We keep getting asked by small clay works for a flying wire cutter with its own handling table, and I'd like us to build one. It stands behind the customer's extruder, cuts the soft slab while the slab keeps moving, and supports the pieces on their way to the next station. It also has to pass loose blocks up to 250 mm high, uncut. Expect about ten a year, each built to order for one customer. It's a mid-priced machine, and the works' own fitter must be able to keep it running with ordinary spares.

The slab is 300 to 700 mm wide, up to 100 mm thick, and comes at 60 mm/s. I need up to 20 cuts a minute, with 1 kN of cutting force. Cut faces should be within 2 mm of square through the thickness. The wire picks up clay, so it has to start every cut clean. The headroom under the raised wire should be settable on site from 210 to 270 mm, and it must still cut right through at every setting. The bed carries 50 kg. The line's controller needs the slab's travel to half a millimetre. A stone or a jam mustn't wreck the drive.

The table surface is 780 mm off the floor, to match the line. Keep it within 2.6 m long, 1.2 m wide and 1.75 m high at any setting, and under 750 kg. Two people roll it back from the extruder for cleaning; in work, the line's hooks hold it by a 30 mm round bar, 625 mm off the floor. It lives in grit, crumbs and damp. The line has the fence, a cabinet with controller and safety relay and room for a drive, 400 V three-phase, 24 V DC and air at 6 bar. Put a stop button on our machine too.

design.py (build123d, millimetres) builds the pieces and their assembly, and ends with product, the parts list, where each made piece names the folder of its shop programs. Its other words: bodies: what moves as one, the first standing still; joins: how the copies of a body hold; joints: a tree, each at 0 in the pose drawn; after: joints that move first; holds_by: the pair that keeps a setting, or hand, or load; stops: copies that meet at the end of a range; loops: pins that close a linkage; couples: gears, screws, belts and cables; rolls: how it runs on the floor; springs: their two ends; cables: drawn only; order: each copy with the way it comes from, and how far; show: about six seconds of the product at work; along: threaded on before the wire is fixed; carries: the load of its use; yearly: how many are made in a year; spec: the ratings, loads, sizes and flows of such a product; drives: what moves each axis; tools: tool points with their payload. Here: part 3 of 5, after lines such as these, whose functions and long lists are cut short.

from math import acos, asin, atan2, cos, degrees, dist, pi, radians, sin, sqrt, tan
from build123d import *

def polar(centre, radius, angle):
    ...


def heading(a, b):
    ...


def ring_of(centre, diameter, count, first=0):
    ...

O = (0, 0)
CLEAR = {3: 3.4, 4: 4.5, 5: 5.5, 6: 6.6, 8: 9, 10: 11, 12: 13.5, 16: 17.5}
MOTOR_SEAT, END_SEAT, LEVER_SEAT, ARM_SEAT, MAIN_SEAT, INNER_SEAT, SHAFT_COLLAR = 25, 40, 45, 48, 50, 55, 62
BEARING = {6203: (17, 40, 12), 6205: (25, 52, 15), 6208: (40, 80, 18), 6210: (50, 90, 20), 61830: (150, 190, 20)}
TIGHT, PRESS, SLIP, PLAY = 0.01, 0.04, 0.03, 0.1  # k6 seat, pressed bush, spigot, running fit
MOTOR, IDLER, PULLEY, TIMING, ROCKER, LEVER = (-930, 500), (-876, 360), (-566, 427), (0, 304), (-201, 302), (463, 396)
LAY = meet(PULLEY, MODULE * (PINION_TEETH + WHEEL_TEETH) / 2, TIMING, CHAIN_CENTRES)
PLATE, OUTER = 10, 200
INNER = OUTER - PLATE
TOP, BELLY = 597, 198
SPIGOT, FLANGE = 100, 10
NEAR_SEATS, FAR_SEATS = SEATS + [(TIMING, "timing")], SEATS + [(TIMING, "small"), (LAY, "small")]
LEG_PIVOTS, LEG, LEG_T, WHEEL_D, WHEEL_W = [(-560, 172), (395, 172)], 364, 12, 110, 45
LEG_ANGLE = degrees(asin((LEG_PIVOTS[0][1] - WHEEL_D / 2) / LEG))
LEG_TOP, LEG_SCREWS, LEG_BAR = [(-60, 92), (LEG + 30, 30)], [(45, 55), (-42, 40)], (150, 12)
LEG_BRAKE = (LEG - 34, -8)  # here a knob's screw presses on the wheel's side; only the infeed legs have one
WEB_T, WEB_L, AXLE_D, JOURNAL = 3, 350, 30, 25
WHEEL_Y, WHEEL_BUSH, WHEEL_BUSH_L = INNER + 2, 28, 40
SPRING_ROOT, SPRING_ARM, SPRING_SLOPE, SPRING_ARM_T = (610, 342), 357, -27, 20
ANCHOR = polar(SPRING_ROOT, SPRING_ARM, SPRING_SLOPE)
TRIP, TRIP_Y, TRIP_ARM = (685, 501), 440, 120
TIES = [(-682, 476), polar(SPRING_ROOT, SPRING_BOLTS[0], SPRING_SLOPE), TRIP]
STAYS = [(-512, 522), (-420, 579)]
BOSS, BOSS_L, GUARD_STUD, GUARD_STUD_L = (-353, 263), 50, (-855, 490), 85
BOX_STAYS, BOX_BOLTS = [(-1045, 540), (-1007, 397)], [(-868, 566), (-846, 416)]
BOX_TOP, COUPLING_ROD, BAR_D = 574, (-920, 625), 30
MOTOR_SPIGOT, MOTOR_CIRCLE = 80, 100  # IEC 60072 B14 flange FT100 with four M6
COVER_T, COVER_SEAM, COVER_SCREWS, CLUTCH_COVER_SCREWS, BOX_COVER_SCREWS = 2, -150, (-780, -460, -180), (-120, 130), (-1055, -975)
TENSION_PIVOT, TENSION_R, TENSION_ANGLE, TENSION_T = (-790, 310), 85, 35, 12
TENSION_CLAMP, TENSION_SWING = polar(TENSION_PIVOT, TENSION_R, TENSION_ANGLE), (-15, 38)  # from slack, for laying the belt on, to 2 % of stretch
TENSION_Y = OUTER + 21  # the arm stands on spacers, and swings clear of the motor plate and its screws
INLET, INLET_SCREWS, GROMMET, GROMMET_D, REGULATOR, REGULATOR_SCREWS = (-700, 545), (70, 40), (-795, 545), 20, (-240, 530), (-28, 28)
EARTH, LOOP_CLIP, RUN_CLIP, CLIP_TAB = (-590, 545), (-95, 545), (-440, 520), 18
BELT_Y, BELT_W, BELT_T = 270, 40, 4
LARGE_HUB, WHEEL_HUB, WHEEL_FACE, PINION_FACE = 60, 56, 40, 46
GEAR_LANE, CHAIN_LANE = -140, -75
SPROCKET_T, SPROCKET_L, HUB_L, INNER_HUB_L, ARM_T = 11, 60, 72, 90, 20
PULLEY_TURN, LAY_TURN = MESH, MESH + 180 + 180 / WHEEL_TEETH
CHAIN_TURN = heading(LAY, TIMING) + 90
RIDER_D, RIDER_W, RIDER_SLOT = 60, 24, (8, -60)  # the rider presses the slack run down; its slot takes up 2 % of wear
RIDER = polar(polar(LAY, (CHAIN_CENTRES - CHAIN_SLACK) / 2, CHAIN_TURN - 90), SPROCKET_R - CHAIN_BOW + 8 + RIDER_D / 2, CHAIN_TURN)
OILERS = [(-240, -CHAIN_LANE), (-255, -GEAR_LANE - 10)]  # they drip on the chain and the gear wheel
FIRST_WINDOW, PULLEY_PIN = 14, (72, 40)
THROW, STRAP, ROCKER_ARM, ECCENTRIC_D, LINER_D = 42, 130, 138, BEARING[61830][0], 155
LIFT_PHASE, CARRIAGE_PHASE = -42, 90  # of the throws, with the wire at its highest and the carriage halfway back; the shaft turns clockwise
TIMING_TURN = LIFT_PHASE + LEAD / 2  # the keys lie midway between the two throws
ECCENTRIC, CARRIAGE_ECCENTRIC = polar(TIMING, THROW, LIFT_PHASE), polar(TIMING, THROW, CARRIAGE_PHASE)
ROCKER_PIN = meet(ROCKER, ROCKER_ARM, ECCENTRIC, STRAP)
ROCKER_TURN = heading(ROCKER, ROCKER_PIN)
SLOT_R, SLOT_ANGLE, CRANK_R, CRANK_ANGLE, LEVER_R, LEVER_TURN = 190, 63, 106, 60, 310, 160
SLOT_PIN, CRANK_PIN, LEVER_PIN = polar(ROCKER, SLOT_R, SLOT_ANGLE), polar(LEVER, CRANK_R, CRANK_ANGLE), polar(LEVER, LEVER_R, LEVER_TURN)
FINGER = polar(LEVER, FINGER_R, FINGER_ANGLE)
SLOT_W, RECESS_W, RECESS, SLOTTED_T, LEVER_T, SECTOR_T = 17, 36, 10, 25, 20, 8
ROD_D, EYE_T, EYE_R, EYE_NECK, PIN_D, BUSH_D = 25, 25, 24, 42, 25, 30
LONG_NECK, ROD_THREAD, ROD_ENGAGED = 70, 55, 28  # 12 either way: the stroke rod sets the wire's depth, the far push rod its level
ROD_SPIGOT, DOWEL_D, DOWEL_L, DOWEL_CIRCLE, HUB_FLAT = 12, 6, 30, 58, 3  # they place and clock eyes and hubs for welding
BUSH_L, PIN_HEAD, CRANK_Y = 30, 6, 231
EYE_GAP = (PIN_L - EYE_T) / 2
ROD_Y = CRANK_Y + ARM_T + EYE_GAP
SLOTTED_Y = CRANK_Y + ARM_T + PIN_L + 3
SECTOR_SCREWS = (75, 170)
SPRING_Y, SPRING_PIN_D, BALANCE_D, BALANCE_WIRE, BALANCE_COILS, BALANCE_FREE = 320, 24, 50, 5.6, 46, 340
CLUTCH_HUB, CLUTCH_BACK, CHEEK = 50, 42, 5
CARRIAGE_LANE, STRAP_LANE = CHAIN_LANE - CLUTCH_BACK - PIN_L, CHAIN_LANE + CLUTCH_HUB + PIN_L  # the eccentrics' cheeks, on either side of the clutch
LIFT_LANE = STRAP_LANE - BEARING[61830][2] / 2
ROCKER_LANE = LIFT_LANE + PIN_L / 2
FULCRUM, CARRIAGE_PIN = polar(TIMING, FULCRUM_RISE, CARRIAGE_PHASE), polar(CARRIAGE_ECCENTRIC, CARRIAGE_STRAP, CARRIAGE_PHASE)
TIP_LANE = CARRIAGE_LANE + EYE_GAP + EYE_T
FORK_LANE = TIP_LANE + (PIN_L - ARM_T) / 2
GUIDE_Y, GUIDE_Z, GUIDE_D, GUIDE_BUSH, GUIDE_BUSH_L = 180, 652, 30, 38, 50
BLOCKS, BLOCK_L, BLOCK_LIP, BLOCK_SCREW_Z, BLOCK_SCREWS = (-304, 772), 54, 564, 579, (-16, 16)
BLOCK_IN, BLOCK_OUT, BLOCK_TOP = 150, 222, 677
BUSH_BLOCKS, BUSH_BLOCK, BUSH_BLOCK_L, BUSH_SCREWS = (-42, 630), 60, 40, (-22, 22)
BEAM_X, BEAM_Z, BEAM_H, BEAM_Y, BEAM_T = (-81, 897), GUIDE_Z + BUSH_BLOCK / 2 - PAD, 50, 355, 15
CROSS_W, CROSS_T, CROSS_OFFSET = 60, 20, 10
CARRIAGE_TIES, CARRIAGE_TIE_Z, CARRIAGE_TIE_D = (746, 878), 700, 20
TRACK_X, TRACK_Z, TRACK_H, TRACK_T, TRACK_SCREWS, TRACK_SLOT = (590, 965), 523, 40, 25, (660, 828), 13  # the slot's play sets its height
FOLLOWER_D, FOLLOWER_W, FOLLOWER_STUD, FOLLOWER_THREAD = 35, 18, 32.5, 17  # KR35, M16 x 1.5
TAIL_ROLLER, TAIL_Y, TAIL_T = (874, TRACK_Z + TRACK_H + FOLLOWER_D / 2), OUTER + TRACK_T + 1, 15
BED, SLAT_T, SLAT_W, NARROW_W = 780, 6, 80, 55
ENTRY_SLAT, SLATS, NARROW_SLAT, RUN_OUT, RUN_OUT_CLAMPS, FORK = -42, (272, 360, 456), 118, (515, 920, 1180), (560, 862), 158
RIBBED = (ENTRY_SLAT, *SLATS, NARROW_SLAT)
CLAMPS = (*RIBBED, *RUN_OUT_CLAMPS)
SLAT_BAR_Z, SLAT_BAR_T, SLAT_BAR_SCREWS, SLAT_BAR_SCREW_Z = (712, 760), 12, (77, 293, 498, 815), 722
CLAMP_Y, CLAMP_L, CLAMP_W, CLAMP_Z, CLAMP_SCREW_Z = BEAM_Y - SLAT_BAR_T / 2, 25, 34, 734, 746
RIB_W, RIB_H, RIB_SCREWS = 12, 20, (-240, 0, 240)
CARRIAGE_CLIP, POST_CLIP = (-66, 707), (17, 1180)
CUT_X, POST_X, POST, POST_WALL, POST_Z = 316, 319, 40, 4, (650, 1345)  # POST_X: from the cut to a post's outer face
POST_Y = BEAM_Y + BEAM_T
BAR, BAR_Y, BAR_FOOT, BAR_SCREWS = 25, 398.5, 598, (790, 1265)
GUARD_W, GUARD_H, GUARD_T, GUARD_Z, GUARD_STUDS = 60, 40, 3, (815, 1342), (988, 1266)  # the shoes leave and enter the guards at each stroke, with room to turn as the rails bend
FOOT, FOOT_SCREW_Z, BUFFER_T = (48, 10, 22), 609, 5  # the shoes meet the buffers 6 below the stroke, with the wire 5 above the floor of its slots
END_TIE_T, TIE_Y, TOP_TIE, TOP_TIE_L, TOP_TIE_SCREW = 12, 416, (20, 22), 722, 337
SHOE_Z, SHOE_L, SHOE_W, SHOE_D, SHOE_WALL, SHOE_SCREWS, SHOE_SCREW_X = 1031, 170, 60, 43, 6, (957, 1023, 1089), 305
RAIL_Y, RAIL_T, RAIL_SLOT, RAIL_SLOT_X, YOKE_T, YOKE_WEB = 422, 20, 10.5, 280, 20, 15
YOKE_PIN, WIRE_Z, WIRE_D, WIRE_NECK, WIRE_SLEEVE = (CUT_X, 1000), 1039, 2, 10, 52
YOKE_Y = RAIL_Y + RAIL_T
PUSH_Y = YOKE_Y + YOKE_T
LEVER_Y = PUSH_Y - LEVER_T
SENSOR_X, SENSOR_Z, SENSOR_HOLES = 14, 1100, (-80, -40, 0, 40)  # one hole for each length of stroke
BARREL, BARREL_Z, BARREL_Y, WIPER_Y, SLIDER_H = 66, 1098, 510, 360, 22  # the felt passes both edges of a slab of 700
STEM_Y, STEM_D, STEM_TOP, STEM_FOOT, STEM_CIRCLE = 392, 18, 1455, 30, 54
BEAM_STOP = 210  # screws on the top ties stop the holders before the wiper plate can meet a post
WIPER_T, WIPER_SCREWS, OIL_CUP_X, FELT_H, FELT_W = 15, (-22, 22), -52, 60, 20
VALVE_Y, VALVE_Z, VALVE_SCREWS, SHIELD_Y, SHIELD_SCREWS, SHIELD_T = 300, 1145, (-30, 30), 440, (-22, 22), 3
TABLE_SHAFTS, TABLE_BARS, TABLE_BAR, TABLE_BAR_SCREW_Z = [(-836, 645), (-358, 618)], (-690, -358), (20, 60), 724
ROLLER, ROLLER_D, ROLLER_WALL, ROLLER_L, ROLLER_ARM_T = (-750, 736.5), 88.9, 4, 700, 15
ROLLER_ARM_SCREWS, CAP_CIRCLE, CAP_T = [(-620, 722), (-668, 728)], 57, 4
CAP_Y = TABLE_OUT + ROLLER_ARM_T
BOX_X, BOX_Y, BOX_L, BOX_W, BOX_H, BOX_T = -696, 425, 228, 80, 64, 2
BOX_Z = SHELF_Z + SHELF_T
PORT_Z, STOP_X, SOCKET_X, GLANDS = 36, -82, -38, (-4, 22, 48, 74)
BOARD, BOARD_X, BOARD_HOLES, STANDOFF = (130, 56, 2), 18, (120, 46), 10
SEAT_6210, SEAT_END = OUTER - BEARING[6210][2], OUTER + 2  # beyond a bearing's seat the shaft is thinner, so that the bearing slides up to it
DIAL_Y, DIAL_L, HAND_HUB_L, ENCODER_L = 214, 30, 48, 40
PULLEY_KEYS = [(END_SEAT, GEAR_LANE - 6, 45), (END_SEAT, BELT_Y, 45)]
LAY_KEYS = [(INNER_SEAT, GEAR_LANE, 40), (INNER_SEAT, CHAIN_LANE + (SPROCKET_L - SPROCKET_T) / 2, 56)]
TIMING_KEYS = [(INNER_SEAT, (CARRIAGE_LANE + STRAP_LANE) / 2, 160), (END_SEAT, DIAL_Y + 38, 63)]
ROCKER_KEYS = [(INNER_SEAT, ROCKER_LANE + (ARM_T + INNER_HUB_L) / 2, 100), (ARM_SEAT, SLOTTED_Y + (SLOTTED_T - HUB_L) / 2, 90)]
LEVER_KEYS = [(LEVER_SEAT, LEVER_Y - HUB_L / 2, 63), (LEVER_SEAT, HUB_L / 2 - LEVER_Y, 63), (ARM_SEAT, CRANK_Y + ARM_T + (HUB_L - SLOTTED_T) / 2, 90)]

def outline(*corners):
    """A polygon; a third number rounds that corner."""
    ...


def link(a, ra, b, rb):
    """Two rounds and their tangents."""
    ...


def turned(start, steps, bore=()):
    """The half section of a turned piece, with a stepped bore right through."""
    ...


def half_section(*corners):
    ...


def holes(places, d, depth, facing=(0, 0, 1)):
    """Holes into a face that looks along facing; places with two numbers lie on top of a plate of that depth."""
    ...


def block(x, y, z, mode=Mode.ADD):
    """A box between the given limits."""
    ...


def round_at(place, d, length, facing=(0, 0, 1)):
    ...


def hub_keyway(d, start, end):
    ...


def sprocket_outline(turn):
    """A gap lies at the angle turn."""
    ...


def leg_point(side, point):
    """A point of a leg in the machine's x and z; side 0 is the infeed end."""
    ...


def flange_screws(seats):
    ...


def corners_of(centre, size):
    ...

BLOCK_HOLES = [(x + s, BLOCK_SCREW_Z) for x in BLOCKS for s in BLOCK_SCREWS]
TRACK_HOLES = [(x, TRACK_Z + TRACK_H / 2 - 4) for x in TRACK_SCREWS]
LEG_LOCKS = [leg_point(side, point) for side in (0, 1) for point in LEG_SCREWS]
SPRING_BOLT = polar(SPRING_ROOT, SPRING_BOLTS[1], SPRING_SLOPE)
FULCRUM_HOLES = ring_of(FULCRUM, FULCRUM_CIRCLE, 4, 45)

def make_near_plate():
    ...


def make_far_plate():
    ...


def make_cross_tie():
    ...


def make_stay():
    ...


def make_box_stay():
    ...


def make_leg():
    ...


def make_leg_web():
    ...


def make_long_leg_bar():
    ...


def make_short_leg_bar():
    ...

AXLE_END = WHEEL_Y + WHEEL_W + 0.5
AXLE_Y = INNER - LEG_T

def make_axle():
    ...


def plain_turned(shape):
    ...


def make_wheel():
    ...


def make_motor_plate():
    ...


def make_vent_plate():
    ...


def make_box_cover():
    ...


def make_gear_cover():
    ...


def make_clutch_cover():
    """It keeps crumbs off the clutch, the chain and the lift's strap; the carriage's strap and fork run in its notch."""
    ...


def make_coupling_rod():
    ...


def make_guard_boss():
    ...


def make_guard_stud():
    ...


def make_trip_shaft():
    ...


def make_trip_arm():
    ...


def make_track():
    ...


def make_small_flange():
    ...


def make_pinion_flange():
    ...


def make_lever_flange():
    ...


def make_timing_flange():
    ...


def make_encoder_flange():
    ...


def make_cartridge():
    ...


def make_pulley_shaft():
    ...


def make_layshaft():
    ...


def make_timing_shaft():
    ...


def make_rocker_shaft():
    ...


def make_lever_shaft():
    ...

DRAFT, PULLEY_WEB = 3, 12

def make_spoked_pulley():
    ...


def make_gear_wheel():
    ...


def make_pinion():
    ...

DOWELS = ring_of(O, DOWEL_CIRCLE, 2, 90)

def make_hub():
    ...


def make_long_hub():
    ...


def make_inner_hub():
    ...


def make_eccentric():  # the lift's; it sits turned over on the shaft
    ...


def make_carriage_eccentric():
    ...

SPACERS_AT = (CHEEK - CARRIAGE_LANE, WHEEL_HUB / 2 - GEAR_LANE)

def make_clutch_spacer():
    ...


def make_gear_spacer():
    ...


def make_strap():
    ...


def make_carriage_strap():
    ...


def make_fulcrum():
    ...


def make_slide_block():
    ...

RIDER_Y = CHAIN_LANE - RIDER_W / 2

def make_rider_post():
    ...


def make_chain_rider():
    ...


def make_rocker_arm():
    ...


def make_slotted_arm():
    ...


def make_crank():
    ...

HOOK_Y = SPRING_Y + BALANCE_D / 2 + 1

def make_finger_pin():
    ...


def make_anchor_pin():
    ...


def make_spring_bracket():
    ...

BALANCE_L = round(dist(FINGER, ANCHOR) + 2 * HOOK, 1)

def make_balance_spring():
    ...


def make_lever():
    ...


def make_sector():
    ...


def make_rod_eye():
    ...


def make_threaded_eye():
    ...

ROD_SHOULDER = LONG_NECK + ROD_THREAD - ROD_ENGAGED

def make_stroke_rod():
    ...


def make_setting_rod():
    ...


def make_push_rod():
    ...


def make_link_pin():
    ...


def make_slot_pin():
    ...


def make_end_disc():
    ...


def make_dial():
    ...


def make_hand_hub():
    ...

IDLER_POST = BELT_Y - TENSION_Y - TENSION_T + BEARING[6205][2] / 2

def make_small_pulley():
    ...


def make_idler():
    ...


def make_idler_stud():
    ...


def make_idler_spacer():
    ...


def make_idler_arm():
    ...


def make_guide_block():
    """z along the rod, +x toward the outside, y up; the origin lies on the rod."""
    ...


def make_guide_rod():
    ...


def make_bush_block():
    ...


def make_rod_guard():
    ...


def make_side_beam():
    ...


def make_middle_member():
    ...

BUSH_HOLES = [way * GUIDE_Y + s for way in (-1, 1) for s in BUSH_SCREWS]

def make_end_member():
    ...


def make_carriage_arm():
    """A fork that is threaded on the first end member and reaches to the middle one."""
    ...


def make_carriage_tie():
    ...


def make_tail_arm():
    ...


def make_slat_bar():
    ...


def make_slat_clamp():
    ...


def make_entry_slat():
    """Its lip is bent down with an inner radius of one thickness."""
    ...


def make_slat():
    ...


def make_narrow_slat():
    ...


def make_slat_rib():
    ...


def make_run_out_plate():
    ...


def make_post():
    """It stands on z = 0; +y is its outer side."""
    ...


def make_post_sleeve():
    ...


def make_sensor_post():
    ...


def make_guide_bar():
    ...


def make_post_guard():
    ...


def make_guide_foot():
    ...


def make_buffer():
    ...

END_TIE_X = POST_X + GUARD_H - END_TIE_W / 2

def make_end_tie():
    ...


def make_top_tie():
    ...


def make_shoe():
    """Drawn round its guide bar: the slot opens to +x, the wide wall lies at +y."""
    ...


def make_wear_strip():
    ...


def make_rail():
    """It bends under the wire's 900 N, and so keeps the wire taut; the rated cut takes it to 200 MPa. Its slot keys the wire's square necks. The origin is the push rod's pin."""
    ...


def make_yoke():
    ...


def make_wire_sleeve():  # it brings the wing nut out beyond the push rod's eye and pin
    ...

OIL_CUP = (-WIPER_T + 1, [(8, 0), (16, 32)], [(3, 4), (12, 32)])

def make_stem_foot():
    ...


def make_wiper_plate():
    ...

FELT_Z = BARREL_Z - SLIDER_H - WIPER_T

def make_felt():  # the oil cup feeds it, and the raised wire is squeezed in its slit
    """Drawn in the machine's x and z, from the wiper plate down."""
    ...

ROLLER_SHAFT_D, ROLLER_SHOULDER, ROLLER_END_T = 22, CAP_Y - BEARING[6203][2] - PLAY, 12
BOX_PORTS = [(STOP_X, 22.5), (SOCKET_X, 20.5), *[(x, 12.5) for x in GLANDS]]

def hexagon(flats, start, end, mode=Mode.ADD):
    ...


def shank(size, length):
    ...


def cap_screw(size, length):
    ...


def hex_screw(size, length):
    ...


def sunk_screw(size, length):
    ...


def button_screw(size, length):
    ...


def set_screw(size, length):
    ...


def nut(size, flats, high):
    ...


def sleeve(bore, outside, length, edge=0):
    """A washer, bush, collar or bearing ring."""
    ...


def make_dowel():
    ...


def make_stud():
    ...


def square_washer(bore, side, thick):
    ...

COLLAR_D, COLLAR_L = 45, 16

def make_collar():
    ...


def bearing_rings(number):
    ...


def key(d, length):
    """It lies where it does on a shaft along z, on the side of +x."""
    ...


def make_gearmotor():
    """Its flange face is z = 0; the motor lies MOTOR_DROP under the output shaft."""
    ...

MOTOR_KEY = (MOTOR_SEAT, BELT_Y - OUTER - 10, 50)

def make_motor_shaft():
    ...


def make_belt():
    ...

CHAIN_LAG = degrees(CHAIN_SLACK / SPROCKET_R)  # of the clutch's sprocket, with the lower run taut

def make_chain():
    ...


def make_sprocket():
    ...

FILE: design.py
def make_slip_clutch():
    """Hub, friction linings, sprocket, disc spring and adjusting nut; the sprocket lies about z = 0."""
    with BuildPart() as clutch:
        revolve(turned(-CLUTCH_BACK, [(100, -30), (136, -23), (150, -11), (144, 11), (150, 23), (90, CLUTCH_HUB)], [(INNER_SEAT, CLUTCH_HUB)]))
        extrude(sprocket_outline(CHAIN_TURN + CHAIN_LAG - TIMING_TURN), SPROCKET_T / 2, both=True)
        holes([(0, 0, 20)], INNER_SEAT, 40)
        hub_keyway(INNER_SEAT, -CLUTCH_BACK, CLUTCH_HUB)
    return clutch.part


def make_follower_stud():
    """The stud of a KR35 track roller: its shoulder is z = 0, its thread points to -z."""
    with BuildPart() as stud:
        revolve(half_section(*shank(16, FOLLOWER_STUD), (8, 0), (13.8, 0), (13.8, 0.8), (10, 0.8), (10, FOLLOWER_W + 0.2), (13.8, FOLLOWER_W + 0.2), (13.8, FOLLOWER_W + 1.6), (0, FOLLOWER_W + 1.6)))
        hexagon(8, FOLLOWER_W - 4, FOLLOWER_W + 2, Mode.SUBTRACT)
    return stud.part


def make_follower_ring():
    with BuildPart() as ring:
        revolve(turned(0.9, [(FOLLOWER_D, FOLLOWER_W + 0.1)], [(20.05, FOLLOWER_W + 0.1)]))
    return ring.part


BELLOWS_X = (BLOCKS[0] + BLOCK_L / 2, BUSH_BLOCKS[0] - BUSH_BLOCK_L / 2)
BREATHER_D = 4  # in the underside of the first and the last fold


def make_bellows():
    """Its cuffs are stretched over the rod and the bush."""
    small, large = (GUIDE_D - 1) / 2, (GUIDE_BUSH - 1) / 2
    length, neck, folds, wall = BELLOWS_X[1] - BELLOWS_X[0], 22, 11, 2
    step = (length - neck - 12) / folds / 2
    wave = [(36 if k % 2 else 23, neck + k * step) for k in range(2 * folds + 1)]
    with BuildPart() as bellows:
        revolve(half_section((small, 0), (20, 0), (20, neck - 2), *wave, (23, length), (large, length), (large, length - 10),
                             *[(r - 1.8 * wall, z) for r, z in wave[::-1]], (small, neck - 4)))
        holes([(r, 0, z) for r, z in (wave[1], wave[-2])], BREATHER_D, 5 * wall, (1, 0, 0))
    return bellows.part


WIRE_NECKS, WIRE_ENDS = (RAIL_Y - 23, YOKE_Y - 6), (-YOKE_Y - 26, YOKE_Y + WIRE_SLEEVE + 26)


def make_wire():  # its eyes swivel on pins in the forks of the draw bolts, and are drawn as one with them
    half = WIRE_NECK / 2
    with BuildPart() as wire:
        Cylinder(WIRE_D / 2, 2 * WIRE_NECKS[0])
        for way, end in zip((-1, 1), WIRE_ENDS):
            block((-half, half), (-half, half), [way * z for z in WIRE_NECKS])
            round_at((0, 0, way * WIRE_NECKS[1]), 8, abs(end) - WIRE_NECKS[1], (0, 0, way))
    return wire.part


def make_wing_nut():
    with BuildPart() as piece:
        revolve(half_section((4, 0), (8, 0), (6.4, 10.4), (4, 10.4)))
        for way in (-1, 1):
            extrude(Plane.XZ * outline((way * 6, 3.7), (way * 20, 13, 2), (way * 20, 20.8, 3), (way * 11, 20.8, 2), (way * 6, 10.4)), 1.6, both=True)
    return piece.part


KNOB_BASE = 52


def make_star_knob():
    """The screw's tip is z = 0."""
    with BuildPart() as knob:
        revolve(half_section((0, 0), (3.4, 0), (4, 0.6), (4, KNOB_BASE), (12, KNOB_BASE), (13, KNOB_BASE + 12, 4), (33, KNOB_BASE + 18, 4), (33, KNOB_BASE + 30, 6), (14, KNOB_BASE + 37, 20), (0, KNOB_BASE + 37)))
        holes([(*p, KNOB_BASE + 40) for p in ring_of(O, 156, 6)], 98, 40)
    return knob.part


def make_cylinder_barrel():
    """A rodless cylinder along y; the origin is the middle of its underside."""
    half = BARREL / 2
    with BuildPart() as barrel:
        extrude(Plane.XZ * outline((-half, 0, 5), (half, 0, 5), (half, BARREL, 5), (-half, BARREL, 5)), BARREL_Y, both=True)
        block((-8, 8), (-WIPER_Y - 80, WIPER_Y + 80), (0, 12), Mode.SUBTRACT)
        block((-20, 20), (-WIPER_Y - 80, WIPER_Y + 80), (12, 52), Mode.SUBTRACT)
        for way in (-1, 1):
            for x, z in corners_of((0, half), (48, 48)):  # the end caps' screws
                round_at((x, way * BARREL_Y, z), 11, 2, (0, way, 0))
                holes([(x, way * (BARREL_Y + 2), z)], 5, 4, (0, way, 0))
            holes([(s * STEM_CIRCLE / 2, way * STEM_Y, BARREL) for s in (-1, 1)], 5, 12)
        round_at((half, -SHIELD_Y, half - 6), 17, 22, (1, 0, 0))  # throttle
        for y in (-VALVE_Y - 25, VALVE_Y - 130):  # air ports, clear of the posts
            block((-half - 12, -half), (y - 7, y + 7), (20, 34))
        holes([(s, -SHIELD_Y, BARREL) for s in SHIELD_SCREWS], 5, 10)
        holes([(-half, VALVE_Y + s, VALVE_Z - BARREL_Z) for s in VALVE_SCREWS], 4, 10, (-1, 0, 0))
    return barrel.part


def make_cylinder_slider():
    with BuildPart() as slider:
        block((-31, 31), (-75, 75), (-SLIDER_H, -PLAY))
        block((PLAY - 8, 8 - PLAY), (-60, 60), (-PLAY, 14))
        block((PLAY - 20, 20 - PLAY), (-80, 80), (12 + PLAY, 52 - PLAY))
        holes([(0, y, -SLIDER_H) for y in WIPER_SCREWS], 6, 14, (0, 0, -1))
    return slider.part


def make_valve():
    """It lies on z = 0, along x."""
    with BuildPart() as valve:
        block((-42, 42), (-26, 20), (0, 26))
        for way in (-1, 1):  # the coils, and their common plug
            block((way * 4, way * 38), (20, 52), (0, 30))
        block((-30, 30), (26, 46), (30, 38))
        round_at((2, 36, 38), 12, 6)
        round_at((-12, -8, 26), 14, 16)
        holes([(s, 0) for s in VALVE_SCREWS], CLEAR[4], 26)
    return valve.part


def make_oil_cup():
    return plain_turned(OIL_CUP)


def make_encoder_body():
    """Its spring plate lies on z = 0."""
    with BuildPart() as body:
        revolve(half_section((14, 0), (36, 0), (36, 2), (22, 2), (22, ENCODER_L - 10, 2), (10.05, ENCODER_L - 10), (10.05, 3), (14, 3)))
        round_at((-20, 0, 18), 14, 16, (-1, 0, 0))
        holes(ring_of(O, CAP_CIRCLE, 3, 0), CLEAR[5], 2)
    return body.part


def make_encoder_hub():
    with BuildPart() as piece:
        revolve(half_section((6, 3), (10, 3), (10, ENCODER_L - 9.9), (12, ENCODER_L - 9.9), (12, ENCODER_L), (6, ENCODER_L)))
        holes([(0, 12, ENCODER_L - 5)], 4, 12, (0, 1, 0))
    return piece.part


SENSOR_L = 60


def make_sensor():
    """Its face is z = 0."""
    with BuildPart() as sensor:
        round_at((0, 0, 0), 12, SENSOR_L)
        hexagon(17, POST, POST + 8)
    return sensor.part


def make_stop_button():
    """The panel's outer face is z = 0."""
    with BuildPart() as button:
        revolve(half_section((0, -42), (9.5, -42), (9.5, -14), (11, -14), (11, 0), (15, 0), (15, 12), (11, 12), (11, 20), (20, 20), (20, 30, 5), (0, 33)))
    return button.part


def make_signal_socket():
    with BuildPart() as socket:
        revolve(half_section((0, -12), (10, -12), (10, 0), (13.5, 0), (13.5, 4), (11.5, 4), (11.5, 24), (9.5, 24), (9.5, 8), (0, 8)))
    return socket.part


def make_gland():
    with BuildPart() as gland:
        revolve(half_section((0, -8), (6, -8), (6, 5.5), (8.3, 5.5), (8.3, 17), (6, 22), (0, 22)))
        hexagon(15, 0, 3.5)
        holes([(0, 0, 22)], 6.5, 30)
    return gland.part


INLET_GLAND = (51, 36)


def make_power_socket():
    """A closed housing: the terminals lie inside, and the leads leave through its two glands."""
    with BuildPart() as socket:
        with BuildSketch():
            RectangleRounded(84, 52, 5)
        extrude(amount=4)
        block((-29, 29), (-21.5, 21.5), (4, 72))
        block((-25, 25), (-16, 16), (56, 72), Mode.SUBTRACT)
        round_at((-INLET_GLAND[0], 0, INLET_GLAND[1]), 24, 2 * INLET_GLAND[0], (1, 0, 0))
        holes(corners_of(O, INLET_SCREWS), CLEAR[5], 4)
    return socket.part


def make_grommet():
    lip, hole = GROMMET_D / 2 + 2, GROMMET_D / 2
    with BuildPart() as grommet:
        revolve(half_section((6, -2), (lip, -2), (lip, 0), (hole, 0), (hole, PLATE), (lip, PLATE), (lip, PLATE + 2), (6, PLATE + 2)))
    return grommet.part


def make_regulator():
    """Its bracket lies on z = 0; y is up."""
    with BuildPart() as unit:
        block((-36, 36), (-30, 8), (0, 3))
        block((-20, 20), (-38, 2), (3, 45))
        round_at((0, 2, 24), 30, 38, (0, 1, 0))
        round_at((0, -38, 24), 36, 75, (0, -1, 0))
        round_at((-50, -18, 30), 14, 100, (1, 0, 0))
        round_at((0, -18, 45), 38, 14)
        block((22, 44), (-32, -6), (16, 44))  # shut-off valve
        holes([(s, 0) for s in REGULATOR_SCREWS], CLEAR[5], 3)
    return unit.part


CLIP_RISE = 9.5


def cable_clip(bore):
    """Its tab lies on z = 0 and points to +x; the cables run along y."""
    with BuildPart() as clip:
        round_at((0, -7, CLIP_RISE), bore + 3, 14, (0, 1, 0))
        block((0, CLIP_TAB + 7), (-7, 7), (0, 2))
        block((0, 4), (-7, 7), (0, CLIP_RISE))
        holes([(0, 7, CLIP_RISE)], bore, 14, (0, 1, 0))
        holes([(CLIP_TAB, 0)], CLEAR[5], 2)
    return clip.part


def make_earth_lug():
    """Its barrel is bent up from the ring."""
    with BuildPart() as lug:
        extrude(link(O, 6, (12, 0), 3), 0.8)
        round_at((12, 0, 0), 5.6, 14)
        holes([O], 6.4, 0.8)
    return lug.part


PILLAR_L = BOX_H - BOX_T


def make_pillar():
    with BuildPart() as pillar:
        hexagon(8, 0, PILLAR_L)
        round_at((0, 0, 0), 5, 10, (0, 0, -1))
        holes([(0, 0, PILLAR_L)], 5, 12)
    return pillar.part


# ================================================================ places
def at(point, lane=0, turn=0):
    """A piece drawn in x and z: its +z points to the near side, and its z = 0 lies lane in front of the middle."""
    return Pos(point[0], -lane, point[1]) * Rot(90, 0, 0) * Rot(0, 0, turn)


def back(point, lane=0, turn=0):
    """The same, turned over: its +z points to the far side, and its z = 0 lies lane behind the middle."""
    return at(point, -lane, turn) * Rot(180, 0, 0)


def both(points, lane, turn=0):
    """On the near side, then on the far side, with +z outward."""
    return [side(p, lane, turn) for side in (at, back) for p in points]


def plates(point, lane, thick, turn=0):
    """A flat piece on both sides, the same way up."""
    return [at(point, lane, turn), at(point, -lane - thick, turn)]


def along(a, b, lane):
    """A round piece at the middle of the line from a to b, its z along it."""
    return at(((a[0] + b[0]) / 2, (a[1] + b[1]) / 2), lane, heading(a, b)) * Rot(0, 90, 0)


def keyed(centre, turn, keyway):
    return at(centre, keyway[1], turn)


def set_in(place, bore, length, screw):
    """A hub's set screw, with its tip on the shaft."""
    return place * Pos(0, bore / 2 + screw, length / 2) * Rot(-90, 0, 0)


def eyes(a, b, lane):
    return [at(a, lane, heading(a, b)), at(b, lane, heading(b, a))]


def posts(x, y, z=0):
    """At the four posts (near left, near right, far left, far right): x from the cut, +y outward."""
    return [Pos(CUT_X + a * x, b * y, z) * Rot(0, 0, 90 - 90 * b) for b in (-1, 1) for a in (-1, 1)]


def inward(x, y, z):
    """At the four posts, with +z toward the cut."""
    return [Pos(CUT_X + a * x, b * y, z) * Rot(0, -90 * a, 0) for b in (-1, 1) for a in (-1, 1)]


LEG_FRAMES = [Pos(p[0], 0, p[1]) * Rot(0, 0, turn) * at(O, 0, -LEG_ANGLE) for p, turn in zip(LEG_PIVOTS, (180, 0))]
AXLES = [leg_point(side, (LEG, 0)) for side in (0, 1)]
WEB_PLACE = Pos(*LEG_TOP[0]) * Rot(0, 0, heading(*LEG_TOP)) * Pos(30, -3, 0) * Rot(90, 0, 0)
HUBS = both([LEVER], LEVER_Y - HUB_L, LEVER_TURN)
LONG_HUBS = [back(ROCKER, -SLOTTED_Y, ROCKER_TURN), at(LEVER, CRANK_Y + ARM_T, LEVER_TURN)]
SPROCKET, ROCKER_HUB = at(LAY, CHAIN_LANE - SPROCKET_T / 2, LAY_TURN), at(ROCKER, ROCKER_LANE + ARM_T, ROCKER_TURN)
MAIN_BEARINGS = [at(p, SEAT_6210) for p in (PULLEY, TIMING, ROCKER, LEVER)] + [at(LAY, SEAT_6210 - PLATE)] + [back(p, SEAT_6210) for p in (TIMING, ROCKER, LEVER, LAY)]
PINION_BEARING, IDLER_BEARING = back(PULLEY, OUTER - BEARING[6208][2]), at(IDLER, BELT_Y - BEARING[6205][2] / 2)

ROLLER_BEARINGS, STRAP_BEARING = both([ROLLER], ROLLER_SHOULDER), at(ECCENTRIC, STRAP_LANE - BEARING[61830][2])
ROD_EYES = eyes(SLOT_PIN, CRANK_PIN, ROD_Y) + eyes(LEVER_PIN, YOKE_PIN, PUSH_Y + EYE_GAP) + eyes(LEVER_PIN, YOKE_PIN, -PUSH_Y - EYE_GAP - EYE_T)
STROKE_AXIS, PUSH_AXIS, SETTING_AXIS = [ROD_EYES[k] * Pos(0, 0, EYE_T / 2) * Rot(0, 90, 0) for k in (1, 2, 5)]
STANDS_OUT = Pos(0, 0, (EYE_T - BUSH_L) / 2)
GUIDE_BLOCKS = [Pos(x, s * GUIDE_Y, GUIDE_Z) * Rot(0, 0, 90 * s) * Rot(90, 0, 0) for s in (-1, 1) for x in BLOCKS]
BUSHES = [Pos(x, s * GUIDE_Y, GUIDE_Z) * Rot(0, 0, -90 * way) * Rot(90, 0, 0) for s in (-1, 1) for x, way in zip(BUSH_BLOCKS, (1, -1))]
STRAPS = [at(ECCENTRIC, LIFT_LANE - EYE_T / 2, heading(ECCENTRIC, ROCKER_PIN)), at(CARRIAGE_ECCENTRIC, CARRIAGE_LANE + EYE_GAP, CARRIAGE_PHASE)]
SLIDES = [(FULCRUM, CARRIAGE_LANE), (CARRIAGE_PIN, TIP_LANE)]
RIDER_ENDS = [at(RIDER, RIDER_Y + RIDER_W), back(RIDER, OUTER)]
FOLLOWERS = [back(TAIL_ROLLER, -TAIL_Y), at(TAIL_ROLLER, -TAIL_Y)]
CLAMP_PLACES = [Pos(x, s * CLAMP_Y, CLAMP_Z) * Rot(0, 0, 90 + 90 * s) for s in (-1, 1) for x in CLAMPS]
POSTS = posts(POST_X - POST / 2, POST_Y + POST / 2, POST_Z[0])
SHOES = [Pos(CUT_X + a * (POST_X + BAR / 2), b * BAR_Y, SHOE_Z) * Rot(0, 0, 90 + 90 * a) * Rot(90 + 90 * a * b, 0, 0) for b in (-1, 1) for a in (-1, 1)]
GUARDS = [Pos(CUT_X + a * (POST_X + GUARD_H), b * (POST_Y + GUARD_T + GUARD_W / 2), GUARD_Z[0]) * Rot(0, 0, 90 * a) for b in (-1, 1) for a in (-1, 1)]
FEET = [(CUT_X + a * (POST_X + BAR / 2), BAR_FOOT) for a in (-1, 1)]
HOLDERS = [Pos(CUT_X, s * STEM_Y, 0) * Rot(0, 0, 90 - 90 * s) for s in (-1, 1)]
BEAM, BOX = Pos(CUT_X, 0, BARREL_Z), Pos(BOX_X, BOX_Y, BOX_Z)
SLIDER = BEAM * Pos(0, -WIPER_Y, 0)
VALVE = Location(Plane((CUT_X - BARREL / 2, VALVE_Y, VALVE_Z), x_dir=(0, -1, 0), z_dir=(-1, 0, 0)))
ENCODERS = [back(ROLLER, CAP_Y), back(TIMING, OUTER + FLANGE)]
PORTS = [back((BOX_X + x, BOX_Z + PORT_Z), BOX_Y + BOX_W / 2) for x, _ in BOX_PORTS]
SENSOR = at((SENSOR_X, SENSOR_Z), -POST_Y - POST)
CLIPS = [back(CARRIAGE_CLIP, POST_Y), back(LOOP_CLIP, OUTER, 90), at(POST_CLIP, -POST_Y, 90), back(RUN_CLIP, OUTER, 90)]
BOARD_Z = BOX_Z + STANDOFF
COLLARS = [at(p, s * (y - COLLAR_L / 2) - COLLAR_L / 2, 90) for s in (1, -1) for p, y in ((COUPLING_ROD, OUTER), *[(p, INNER) for p in TABLE_SHAFTS])]
FLIP = Rot(180, 0, 0)

if __name__ == "__main__":
    main_inner, main_outer = bearing_rings(6210)
    pinion_inner, pinion_outer = bearing_rings(6208)
    idler_inner, idler_outer = bearing_rings(6205)
    roller_inner, roller_outer = bearing_rings(6203)
    strap_inner, strap_outer = bearing_rings(61830)

    def each(piece, places):
        return [place * piece for place in places]

    assembly = Compound(children=[
        # chassis
        at(O, -OUTER) * make_far_plate(),  # Far plate-1
        at(O, INNER) * make_near_plate(),  # Near plate-1
        *each(make_cross_tie(), [at(p) for p in TIES + LEG_PIVOTS]),  # Cross tie
        *each(sleeve(13.5, 44, 4), [at(p, OUTER) for p in TIES[:1] + LEG_PIVOTS] + [back(p, OUTER) for p in TIES + LEG_PIVOTS]),  # Tie washer
        *each(hex_screw(12, 25), [at(p, OUTER + 4) for p in TIES[:1] + LEG_PIVOTS] + [back(p, OUTER + 4) for p in TIES + LEG_PIVOTS]),  # Tie screw
        *each(make_stay(), [at(p) for p in STAYS]),  # Stay
        *each(sleeve(10.5, 30, 2.5), both(STAYS, OUTER)),  # Stay washer
        *each(hex_screw(10, 30), both(STAYS, OUTER + 2.5)),  # Stay screw
        *each(make_leg(), [frame * Pos(0, 0, z) for frame in LEG_FRAMES for z in (INNER - LEG_T, -INNER)]),  # Leg
        *each(make_leg_web(), [frame * WEB_PLACE for frame in LEG_FRAMES]),  # Leg web
        LEG_FRAMES[0] * Pos(*LEG_BAR) * make_long_leg_bar(),  # Long leg bar-1
        LEG_FRAMES[1] * Pos(*LEG_BAR) * make_short_leg_bar(),  # Short leg bar-1
        *each(sleeve(10.5, 30, 2.5), both(LEG_LOCKS, LEG_T - INNER)[::-1]),  # Leg washer
        *each(hex_screw(10, 25), both(LEG_LOCKS, LEG_T + 2.5 - INNER)[::-1]),  # Leg screw
        *each(make_axle(), both(AXLES, AXLE_Y)),  # Axle
        *each(make_wheel(), both(AXLES, WHEEL_Y)),  # Wheel
        *each(sleeve(JOURNAL, WHEEL_BUSH + PRESS, WHEEL_BUSH_L, 0.4), both(AXLES, WHEEL_Y + (WHEEL_W - WHEEL_BUSH_L) / 2)),  # Wheel bush
        *each(sleeve(11, 34, 3), both(AXLES, AXLE_END)),  # Wheel washer
        *each(hex_screw(10, 20), both(AXLES, AXLE_END + 3)),  # Wheel screw
        *each(make_star_knob(), both([leg_point(0, LEG_BRAKE)], -INNER)[::-1]),  # Brake knob
        at(O, OUTER) * make_motor_plate(),  # Motor plate-1
        at(O, -OUTER - PLATE) * make_vent_plate(),  # Vent plate-1
        *each(make_box_stay(), [at(p) for p in BOX_STAYS]),  # Box stay
        *each(sleeve(10.5, 20, 2), both(BOX_STAYS + BOX_BOLTS, OUTER + PLATE)),  # Box washer
        *each(hex_screw(10, 25), both(BOX_STAYS + BOX_BOLTS, OUTER + PLATE + 2)),  # Box screw
        Pos(0, 0, BOX_TOP) * make_box_cover(),  # Box cover-1
        Pos(0, 0, TOP) * make_gear_cover(),  # Gear cover-1
        Pos(0, 0, TOP) * make_clutch_cover(),  # Clutch cover-1
        *each(make_oil_cup(), [Pos(*p, TOP + COVER_T) for p in OILERS]),  # Drive oiler
        *each(nut(8, 13, 6.8), [Pos(*p, TOP) * FLIP for p in OILERS]),  # Oiler nut
        *each(button_screw(5, 10), [Pos(x, s * (OUTER + PLATE / 2), BOX_TOP + COVER_T) for x in BOX_COVER_SCREWS for s in (-1, 1)] + [Pos(x, s * (OUTER - PLATE / 2), TOP + COVER_T) for x in COVER_SCREWS + CLUTCH_COVER_SCREWS for s in (-1, 1)]),  # Cover screw
        at(COUPLING_ROD) * make_coupling_rod(),  # Coupling rod-1
        *each(make_collar(), COLLARS),  # Collar
        *each(set_screw(8, 10), [set_in(place, BAR_D, COLLAR_L, 10) for place in COLLARS]),  # Collar screw
        at(BOSS, OUTER) * make_guard_boss(),  # Guard boss-1
        at(BOSS, OUTER + BOSS_L) * hex_screw(10, 60),  # Boss screw-1
        at(GUARD_STUD, OUTER + PLATE) * make_guard_stud(),  # Guard stud-1
        at(TRIP, OUTER) * make_trip_shaft(),  # Trip shaft-1
        at(TRIP, TRIP_Y) * make_trip_arm(),  # Trip arm-1
        at(TRIP, TRIP_Y + 8) * hex_screw(10, 25),  # Trip screw-1
        *each(make_track(), plates(O, OUTER, TRACK_T)),  # Track
        *each(square_washer(11, 30, 3), both(TRACK_HOLES, OUTER + TRACK_T)),  # Track washer
        *each(hex_screw(10, 40), both(TRACK_HOLES, OUTER + TRACK_T + 3)),  # Track screw
        # flanges and bearings
        *each(make_small_flange(), [at(PULLEY, OUTER), at(ROCKER, OUTER), back(ROCKER, OUTER), back(LAY, OUTER)]),  # Small flange
        back(PULLEY, OUTER) * make_pinion_flange(),  # Pinion flange-1
        at(TIMING, OUTER) * make_timing_flange(),  # Timing flange-1
        back(TIMING, OUTER) * make_encoder_flange(),  # Encoder flange-1
        *each(make_lever_flange(), both([LEVER], OUTER)),  # Lever flange
        at(LAY, OUTER) * make_cartridge(),  # Cartridge-1
        *each(sunk_screw(10, 20), [at(p, OUTER + FLANGE) for p in flange_screws(NEAR_SEATS)] + [back(p, OUTER + FLANGE) for p in flange_screws(FAR_SEATS)]),  # Flange screw
        *each(main_inner, MAIN_BEARINGS),  # Main bearing inner ring
        *each(main_outer, MAIN_BEARINGS),  # Main bearing outer ring
        PINION_BEARING * pinion_inner,  # Pinion bearing inner ring-1
        PINION_BEARING * pinion_outer,  # Pinion bearing outer ring-1
        # motor and belt
        at(MOTOR, OUTER) * make_gearmotor(),  # Gearmotor-1
        at(MOTOR, OUTER) * make_motor_shaft(),  # Gearmotor shaft-1
        *each(cap_screw(6, 20), [at(p, OUTER + PLATE) for p in ring_of(MOTOR, MOTOR_CIRCLE, 4, 45)]),  # Motor screw
        at(MOTOR, OUTER + MOTOR_KEY[1]) * key(MOTOR_SEAT, 50),  # Motor key-1
        at(MOTOR, BELT_Y) * make_small_pulley(),  # Small pulley-1
        at(MOTOR, BELT_Y + 25) * sleeve(11, 34, 3),  # Pulley washer-1
        at(MOTOR, BELT_Y + 28) * hex_screw(10, 25),  # Pulley screw-1
        at(O, BELT_Y) * make_belt(),  # Belt-1
        *each(make_idler_spacer(), [at(p, OUTER) for p in (TENSION_PIVOT, TENSION_CLAMP)]),  # Idler spacer
        at(O, TENSION_Y) * make_idler_arm(),  # Idler arm-1
        *each(sleeve(10.5, 30, 2.5), [at(p, TENSION_Y + TENSION_T) for p in (TENSION_PIVOT, TENSION_CLAMP)]),  # Idler arm washer
        *each(hex_screw(10, 45), [at(p, TENSION_Y + TENSION_T + 2.5) for p in (TENSION_PIVOT, TENSION_CLAMP)]),  # Idler arm screw
        at(IDLER, TENSION_Y + TENSION_T) * make_idler_stud(),  # Idler stud-1
        IDLER_BEARING * idler_inner,  # Idler bearing inner ring-1
        IDLER_BEARING * idler_outer,  # Idler bearing outer ring-1
        at(IDLER, BELT_Y) * make_idler(),  # Idler-1
        at(IDLER, TENSION_Y + TENSION_T + IDLER_POST) * sleeve(10.5, 30, 2.5),  # Idler washer-1
        at(IDLER, TENSION_Y + TENSION_T + IDLER_POST + 2.5) * hex_screw(10, 60),  # Idler screw-1
        # pulley shaft, layshaft and timing shaft
        at(PULLEY, 0, PULLEY_TURN) * make_pulley_shaft(),  # Pulley shaft-1
        *each(key(END_SEAT, 45), [keyed(PULLEY, PULLEY_TURN, k) for k in PULLEY_KEYS]),  # Pulley key
        at(PULLEY, GEAR_LANE, PULLEY_TURN) * make_pinion(),  # Pinion-1
        at(PULLEY, BELT_Y, PULLEY_TURN) * make_spoked_pulley(),  # Spoked pulley-1
        at(polar(PULLEY, *PULLEY_PIN), BELT_Y - PULLEY_WEB / 2 + 40) * set_screw(8, 40),  # Pulley pin-1
        *each(make_end_disc(), [at(PULLEY, BELT_Y + LARGE_HUB / 2), at(ROCKER, SLOTTED_Y + SLOTTED_T)]),  # End disc
        at(PULLEY, BELT_Y + LARGE_HUB / 2 + 10) * sunk_screw(12, 35),  # Pulley disc screw-1
        at(LAY, 0, LAY_TURN) * make_layshaft(),  # Layshaft-1
        keyed(LAY, LAY_TURN, LAY_KEYS[0]) * key(INNER_SEAT, 40),  # Gear key-1
        keyed(LAY, LAY_TURN, LAY_KEYS[1]) * key(INNER_SEAT, 56),  # Sprocket key-1
        keyed(ROCKER, ROCKER_TURN, ROCKER_KEYS[0]) * key(INNER_SEAT, 100),  # Inner key-1
        at(LAY, GEAR_LANE, LAY_TURN) * make_gear_wheel(),  # Gear wheel-1
        SPROCKET * make_sprocket(),  # Sprocket-1
        ROCKER_HUB * make_inner_hub(),  # Inner hub-1
        *each(set_screw(8, 12), [set_in(place, INNER_SEAT + TIGHT, length, 12) for place, length in ((SPROCKET, SPROCKET_L), (ROCKER_HUB, INNER_HUB_L))]),  # Inner set screw
        at(LAY, CHAIN_LANE, CHAIN_TURN - 90) * make_chain(),  # Chain-1
        at(RIDER, -INNER) * make_rider_post(),  # Rider post-1
        at(RIDER, RIDER_Y) * make_chain_rider(),  # Chain rider-1
        *each(sleeve(13.5, 44, 4), RIDER_ENDS),  # Rider washer
        *each(hex_screw(12, 30), [place * Pos(0, 0, 4) for place in RIDER_ENDS]),  # Rider screw
        at(TIMING, 0, TIMING_TURN) * make_timing_shaft(),  # Timing shaft-1
        keyed(TIMING, TIMING_TURN, TIMING_KEYS[0]) * key(INNER_SEAT, 160),  # Clutch key-1
        at(TIMING, CHAIN_LANE, TIMING_TURN) * make_slip_clutch(),  # Slip clutch-1
        back(TIMING, -STRAP_LANE, TIMING_TURN) * make_eccentric(),  # Eccentric-1
        at(TIMING, CARRIAGE_LANE, TIMING_TURN) * make_carriage_eccentric(),  # Carriage eccentric-1
        back(TIMING, SPACERS_AT[0]) * make_clutch_spacer(),  # Clutch spacer-1
        back(LAY, SPACERS_AT[1]) * make_gear_spacer(),  # Gear spacer-1
        keyed(TIMING, TIMING_TURN, TIMING_KEYS[1]) * key(END_SEAT, 63),  # Dial key-1
        at(TIMING, DIAL_Y, TIMING_TURN) * make_dial(),  # Dial-1
        at(TIMING, DIAL_Y + DIAL_L, TIMING_TURN) * make_hand_hub(),  # Hand hub-1
        at(TIMING, DIAL_Y + DIAL_L + HAND_HUB_L) * sleeve(13.5, 44, 4),  # Hub washer-1
        at(TIMING, DIAL_Y + DIAL_L + HAND_HUB_L + 4) * hex_screw(12, 25),  # Hub screw-1
        # lift linkage
        STRAPS[0] * make_strap(),  # Strap-1
        STRAP_BEARING * strap_inner,  # Strap bearing inner ring-1
        STRAP_BEARING * strap_outer,  # Strap bearing outer ring-1
        STRAPS[0] * Pos(STRAP, 0, 0) * sleeve(PIN_D, BUSH_D + PRESS, EYE_T, 0.4),  # Strap bush-1
        STRAPS[1] * make_carriage_strap(),  # Carriage strap-1
        STRAPS[1] * STANDS_OUT * sleeve(ECCENTRIC_D, LINER_D + PRESS, BUSH_L, 0.5),  # Strap liner-1
        at(FULCRUM, -INNER) * make_fulcrum(),  # Fulcrum-1
        *each(hex_screw(10, 20), [back(p, OUTER) for p in FULCRUM_HOLES]),  # Fulcrum screw
        *each(make_slide_block(), [at(p, lane + PLAY, CARRIAGE_PHASE) for p, lane in SLIDES]),  # Slide block
        at(ROCKER, 0, ROCKER_TURN) * make_rocker_shaft(),  # Rocker shaft-1
        at(ROCKER, ROCKER_LANE, ROCKER_TURN) * make_rocker_arm(),  # Rocker arm-1
        *each(key(LEVER_SEAT, 63), [keyed(LEVER, LEVER_TURN, k) for k in LEVER_KEYS[:2]]),  # Hub key
        *each(key(ARM_SEAT, 90), [keyed(centre, turn + side, k) for centre, turn, k in ((ROCKER, ROCKER_TURN, ROCKER_KEYS[1]), (LEVER, LEVER_TURN, LEVER_KEYS[2])) for side in (0, 180)]),  # Long key
        *each(make_hub(), HUBS),  # Hub
        *each(make_long_hub(), LONG_HUBS),  # Long hub
        *each(make_dowel(), [place * Pos(*p, HUB_L + LEVER_T - DOWEL_L) for place in HUBS for p in DOWELS]),  # Hub dowel
        *each(set_screw(8, 10), [set_in(place, seat + TIGHT, HUB_L, 10) for places, seat in ((LONG_HUBS, ARM_SEAT), (HUBS, LEVER_SEAT)) for place in places]),  # Hub set screw
        at(ROCKER, SLOTTED_Y) * make_slotted_arm(),  # Slotted arm-1
        at(ROCKER, SLOTTED_Y + SLOTTED_T + 10) * sunk_screw(12, 35),  # Arm disc screw-1
        back(SLOT_PIN, 3 - SLOTTED_Y) * make_slot_pin(),  # Slot pin-1
        *each(sleeve(17, 30, 3), [at(SLOT_PIN, SLOTTED_Y - 3), at(SLOT_PIN, SLOTTED_Y + SLOTTED_T - RECESS)]),  # Slot washer
        at(SLOT_PIN, SLOTTED_Y + SLOTTED_T - RECESS + 3) * nut(16, 24, 14.8),  # Slot nut-1
        STROKE_AXIS * Pos(0, 0, ROD_SHOULDER) * make_stroke_rod(),  # Stroke rod-1
        SETTING_AXIS * Pos(0, 0, ROD_SHOULDER) * make_setting_rod(),  # Setting rod-1
        *each(nut(16, 24, 14.8), [axis * Pos(0, 0, LONG_NECK) for axis in (STROKE_AXIS, SETTING_AXIS)]),  # Rod nut
        *each(make_threaded_eye(), [ROD_EYES[1], ROD_EYES[5]]),  # Threaded eye
        PUSH_AXIS * Pos(0, 0, EYE_NECK) * make_push_rod(),  # Push rod-1
        *each(make_rod_eye(), ROD_EYES[:1] + ROD_EYES[2:5]),  # Rod eye
        *each(sleeve(PIN_D, BUSH_D + PRESS, BUSH_L, 0.4), [place * STANDS_OUT for place in ROD_EYES]),  # Rod bush
        *each(make_link_pin(), [back(ROCKER_PIN, -ROCKER_LANE), at(CRANK_PIN, CRANK_Y + ARM_T), *both([LEVER_PIN, YOKE_PIN], PUSH_Y), *[at(*slide) for slide in SLIDES[::-1]]]),  # Link pin
        at(LEVER, 0, LEVER_TURN) * make_lever_shaft(),  # Lever shaft-1
        at(LEVER, CRANK_Y) * make_crank(),  # Crank-1
        *each(make_lever(), plates(LEVER, LEVER_Y, LEVER_T, LEVER_TURN)),  # Lever
        *each(make_sector(), plates(LEVER, LEVER_Y - SECTOR_T, SECTOR_T)),  # Sector
        *each(hex_screw(10, 25), both([polar(LEVER, x, LEVER_TURN) for x in SECTOR_SCREWS], SECTOR_T - LEVER_Y)[::-1]),  # Sector screw
        *each(sleeve(13, 24, 2.5), both([LEVER], PUSH_Y)),  # Lever washer
        *each(hex_screw(12, 45), both([LEVER], PUSH_Y + 2.5)),  # Lever screw
        at(FINGER, CRANK_Y + ARM_T) * make_finger_pin(),  # Finger pin-1
        at(SPRING_ROOT, OUTER, SPRING_SLOPE) * make_spring_bracket(),  # Spring bracket-1
        at(TIES[1], OUTER + SPRING_ARM_T) * hex_screw(12, 40),  # Bracket tie screw-1
        at(SPRING_BOLT, OUTER + SPRING_ARM_T) * sleeve(10.5, 20, 2),  # Bracket washer-1
        at(SPRING_BOLT, OUTER + SPRING_ARM_T + 2) * hex_screw(10, 35),  # Bracket screw-1
        at(ANCHOR, OUTER + SPRING_ARM_T) * make_anchor_pin(),  # Anchor pin-1
        along(FINGER, ANCHOR, SPRING_Y) * Pos(0, 0, -BALANCE_L / 2) * Rot(0, 0, 90) * make_balance_spring(),  # Balance spring-1
        *each(sleeve(13.5, 44, 4), [at(p, HOOK_Y) for p in (FINGER, ANCHOR)]),  # Hook washer
        *each(hex_screw(12, 25), [at(p, HOOK_Y + 4) for p in (FINGER, ANCHOR)]),  # Hook screw
        # carriage
        *each(make_guide_block(), GUIDE_BLOCKS),  # Guide block
        *each(cap_screw(8, 30), both(BLOCK_HOLES, BLOCK_OUT)),  # Guide block screw
        *each(set_screw(8, 25), both([(BLOCKS[0], GUIDE_Z)], GUIDE_Y + GUIDE_D / 2 + 25)),  # Guide set screw
        *each(make_guide_rod(), [Pos(0, s * GUIDE_Y, GUIDE_Z) * Rot(0, 90, 0) for s in (-1, 1)]),  # Guide rod
        *each(make_bellows(), [Pos(BELLOWS_X[0], s * GUIDE_Y, GUIDE_Z) * Rot(0, 90, 0) for s in (-1, 1)]),  # Bellows
        *each(make_bush_block(), BUSHES),  # Bush block
        *each(sleeve(GUIDE_D + PLAY, GUIDE_BUSH + PRESS, GUIDE_BUSH_L, 0.5), [place * Pos(0, 0, -BUSH_BLOCK_L / 2) for place in BUSHES]),  # Guide bush
        *each(cap_screw(8, 35), [Pos(x, y, BEAM_Z + CROSS_T) for x in BUSH_BLOCKS for y in BUSH_HOLES]),  # Bush block screw
        *each(make_rod_guard(), [Pos(sum(BUSH_BLOCKS) / 2, s * GUIDE_Y, BEAM_Z) * Rot(0, 0, 90) * Rot(-90, 0, 0) for s in (-1, 1)]),  # Rod guard
        *each(make_side_beam(), plates(O, BEAM_Y, BEAM_T)),  # Side beam
        *each(make_end_member(), [Pos(x + way * CROSS_OFFSET, 0, BEAM_Z) * Rot(0, 0, 90 - 90 * way) for x, way in zip(BUSH_BLOCKS, (1, -1))]),  # End member
        Pos(CUT_X, 0, BEAM_Z) * make_middle_member(),  # Middle member-1
        at(O, FORK_LANE) * make_carriage_arm(),  # Carriage arm-1
        *each(make_follower_stud(), FOLLOWERS),  # Track roller stud
        *each(make_follower_ring(), FOLLOWERS),  # Track roller
        *each(sleeve(17, 30, 3), both([TAIL_ROLLER], TAIL_Y + TAIL_T)),  # Track roller washer
        *each(nut(16, 24, 8), both([TAIL_ROLLER], TAIL_Y + TAIL_T + 3)),  # Track roller nut
        *each(make_carriage_tie(), [at((x, CARRIAGE_TIE_Z)) for x in CARRIAGE_TIES]),  # Carriage tie
        *each(sleeve(10.5, 30, 2.5), both([(CARRIAGE_TIES[0], CARRIAGE_TIE_Z)], POST_Y)),  # Carriage washer
        *each(hex_screw(10, 35), [side((x, CARRIAGE_TIE_Z), POST_Y + washer) for side in (at, back) for x, washer in zip(CARRIAGE_TIES, (2.5, 0))]),  # Carriage screw
        *each(make_tail_arm(), plates(O, TAIL_Y, TAIL_T)),  # Tail arm
        *each(make_slat_bar(), plates(O, BEAM_Y - SLAT_BAR_T, SLAT_BAR_T)),  # Slat bar
        *each(cap_screw(8, 25), both([(x, SLAT_BAR_SCREW_Z) for x in SLAT_BAR_SCREWS], SLAT_BAR_T - BEAM_Y)[::-1]),  # Slat bar screw
        *each(make_slat_clamp(), CLAMP_PLACES),  # Slat clamp
        *each(hex_screw(8, 12), both([(x, CLAMP_SCREW_Z) for x in CLAMPS], BEAM_Y + 12)),  # Clamp screw
        Pos(ENTRY_SLAT, 0, BED - SLAT_T) * make_entry_slat(),  # Entry slat-1
        *each(make_slat(), [Pos(x, 0, BED - SLAT_T) for x in SLATS]),  # Slat
        Pos(NARROW_SLAT, 0, BED - SLAT_T) * make_narrow_slat(),  # Narrow slat-1
        *each(make_slat_rib(), [Pos(x, 0, BED - SLAT_T - RIB_H) for x in RIBBED]),  # Slat rib
        *each(sunk_screw(6, 16), [Pos(x, y, BED) for x in RIBBED for y in RIB_SCREWS]),  # Rib screw
        Pos(0, 0, BED - SLAT_T) * make_run_out_plate(),  # Run-out plate-1
        *each(sunk_screw(6, 16), [Pos(x, s * CLAMP_Y, BED) for s in (-1, 1) for x in CLAMPS]),  # Slat screw
        # portal
        *each(make_post(), [POSTS[k] for k in (0, 1, 3)]),  # Post
        POSTS[2] * make_sensor_post(),  # Sensor post-1
        *each(make_post_sleeve(), [place for z in BAR_SCREWS for place in inward(POST_X, BAR_Y, z)]),  # Post sleeve
        *each(make_guide_bar(), posts(POST_X + BAR / 2, BAR_Y)),  # Guide bar
        *each(cap_screw(8, 60), [place for z in BAR_SCREWS for place in inward(POST_X - POST, BAR_Y, z)]),  # Guide bar screw
        *each(make_post_guard(), GUARDS),  # Post guard
        *each(make_stud(), [place * Pos(0, GUARD_T, z - GUARD_Z[0]) * Rot(90, 0, 0) for place in GUARDS for z in GUARD_STUDS]),  # Post guard stud

        *each(make_guide_foot(), [place for k in (0, 1) for place in (plates(p, BAR_Y + BAR / 2, FOOT[1])[k] for p in FEET)]),  # Guide foot
        *each(hex_screw(8, 30), both([(x, FOOT_SCREW_Z) for x, _ in FEET], BAR_Y + BAR / 2 + FOOT[1])),  # Foot screw
        *each(make_buffer(), posts(POST_X + BAR / 2, BAR_Y + BAR / 2 + FOOT[1] / 2, BAR_FOOT + FOOT[2])),  # Buffer
        *each(make_end_tie(), [Pos(CUT_X + a * END_TIE_X, 0, POST_Z[1]) * Rot(0, 0, 90 - 90 * a) for a in (-1, 1)]),  # End tie
        *each(make_top_tie(), plates((CUT_X, 0), TIE_Y, TOP_TIE[0])),  # Top tie
        *each(button_screw(6, 30), both([(CUT_X + a * TOP_TIE_SCREW, POST_Z[1] + END_TIE_T / 2) for a in (-1, 1)], TIE_Y + TOP_TIE[0])),  # Top tie screw
        *each(cap_screw(6, 12), [Pos(CUT_X + a * BEAM_STOP, b * (TIE_Y + TOP_TIE[0] / 2), GUARD_Z[1] + TOP_TIE[1]) for b in (-1, 1) for a in (-1, 1)]),  # Beam stop
        # wire frame
        *each(make_shoe(), SHOES),  # Shoe
        *each(make_wear_strip(), SHOES),  # Wear strip
        *each(make_rail(), plates(YOKE_PIN, RAIL_Y, RAIL_T)),  # Rail
        *each(button_screw(8, 30), both([(CUT_X + a * SHOE_SCREW_X, z) for a in (-1, 1) for z in SHOE_SCREWS[::2]], YOKE_Y)),  # Shoe screw
        *each(make_yoke(), [Pos(CUT_X, 0, 0) * Rot(0, 0, turn) * at((0, YOKE_PIN[1]), YOKE_Y) for turn in (0, 180)]),  # Yoke
        *each(button_screw(8, 45), both([(CUT_X + a * SHOE_SCREW_X, SHOE_SCREWS[1]) for a in (-1, 1)], YOKE_Y + YOKE_WEB)),  # Yoke screw
        at((CUT_X, WIRE_Z)) * make_wire(),  # Cutting wire-1
        *each(sleeve(8.4, 24, 2), both([(CUT_X, WIRE_Z)], YOKE_Y)),  # Wire washer
        at((CUT_X, WIRE_Z), YOKE_Y + 2) * make_wire_sleeve(),  # Wire sleeve-1
        at((CUT_X, WIRE_Z), YOKE_Y + 2 + WIRE_SLEEVE) * make_wing_nut(),  # Wing nut-1
        back((CUT_X, WIRE_Z), YOKE_Y + 2) * nut(8, 13, 6.8),  # Wire nut-1
        # wiper beam
        BEAM * make_cylinder_barrel(),  # Wiper cylinder-1
        SLIDER * make_cylinder_slider(),  # Wiper slider-1
        SLIDER * Pos(0, 0, -SLIDER_H - WIPER_T) * make_wiper_plate(),  # Wiper plate-1
        *each(cap_screw(6, 25), [SLIDER * Pos(0, y, -SLIDER_H - WIPER_T) * FLIP for y in WIPER_SCREWS]),  # Wiper screw
        at((CUT_X, FELT_Z), WIPER_Y - FELT_W / 2) * make_felt(),  # Felt-1
        SLIDER * Pos(OIL_CUP_X, 0, -SLIDER_H) * make_oil_cup(),  # Oil cup-1
        *each(make_stem_foot(), [BEAM * Pos(0, s * STEM_Y, BARREL) for s in (-1, 1)]),  # Stem foot
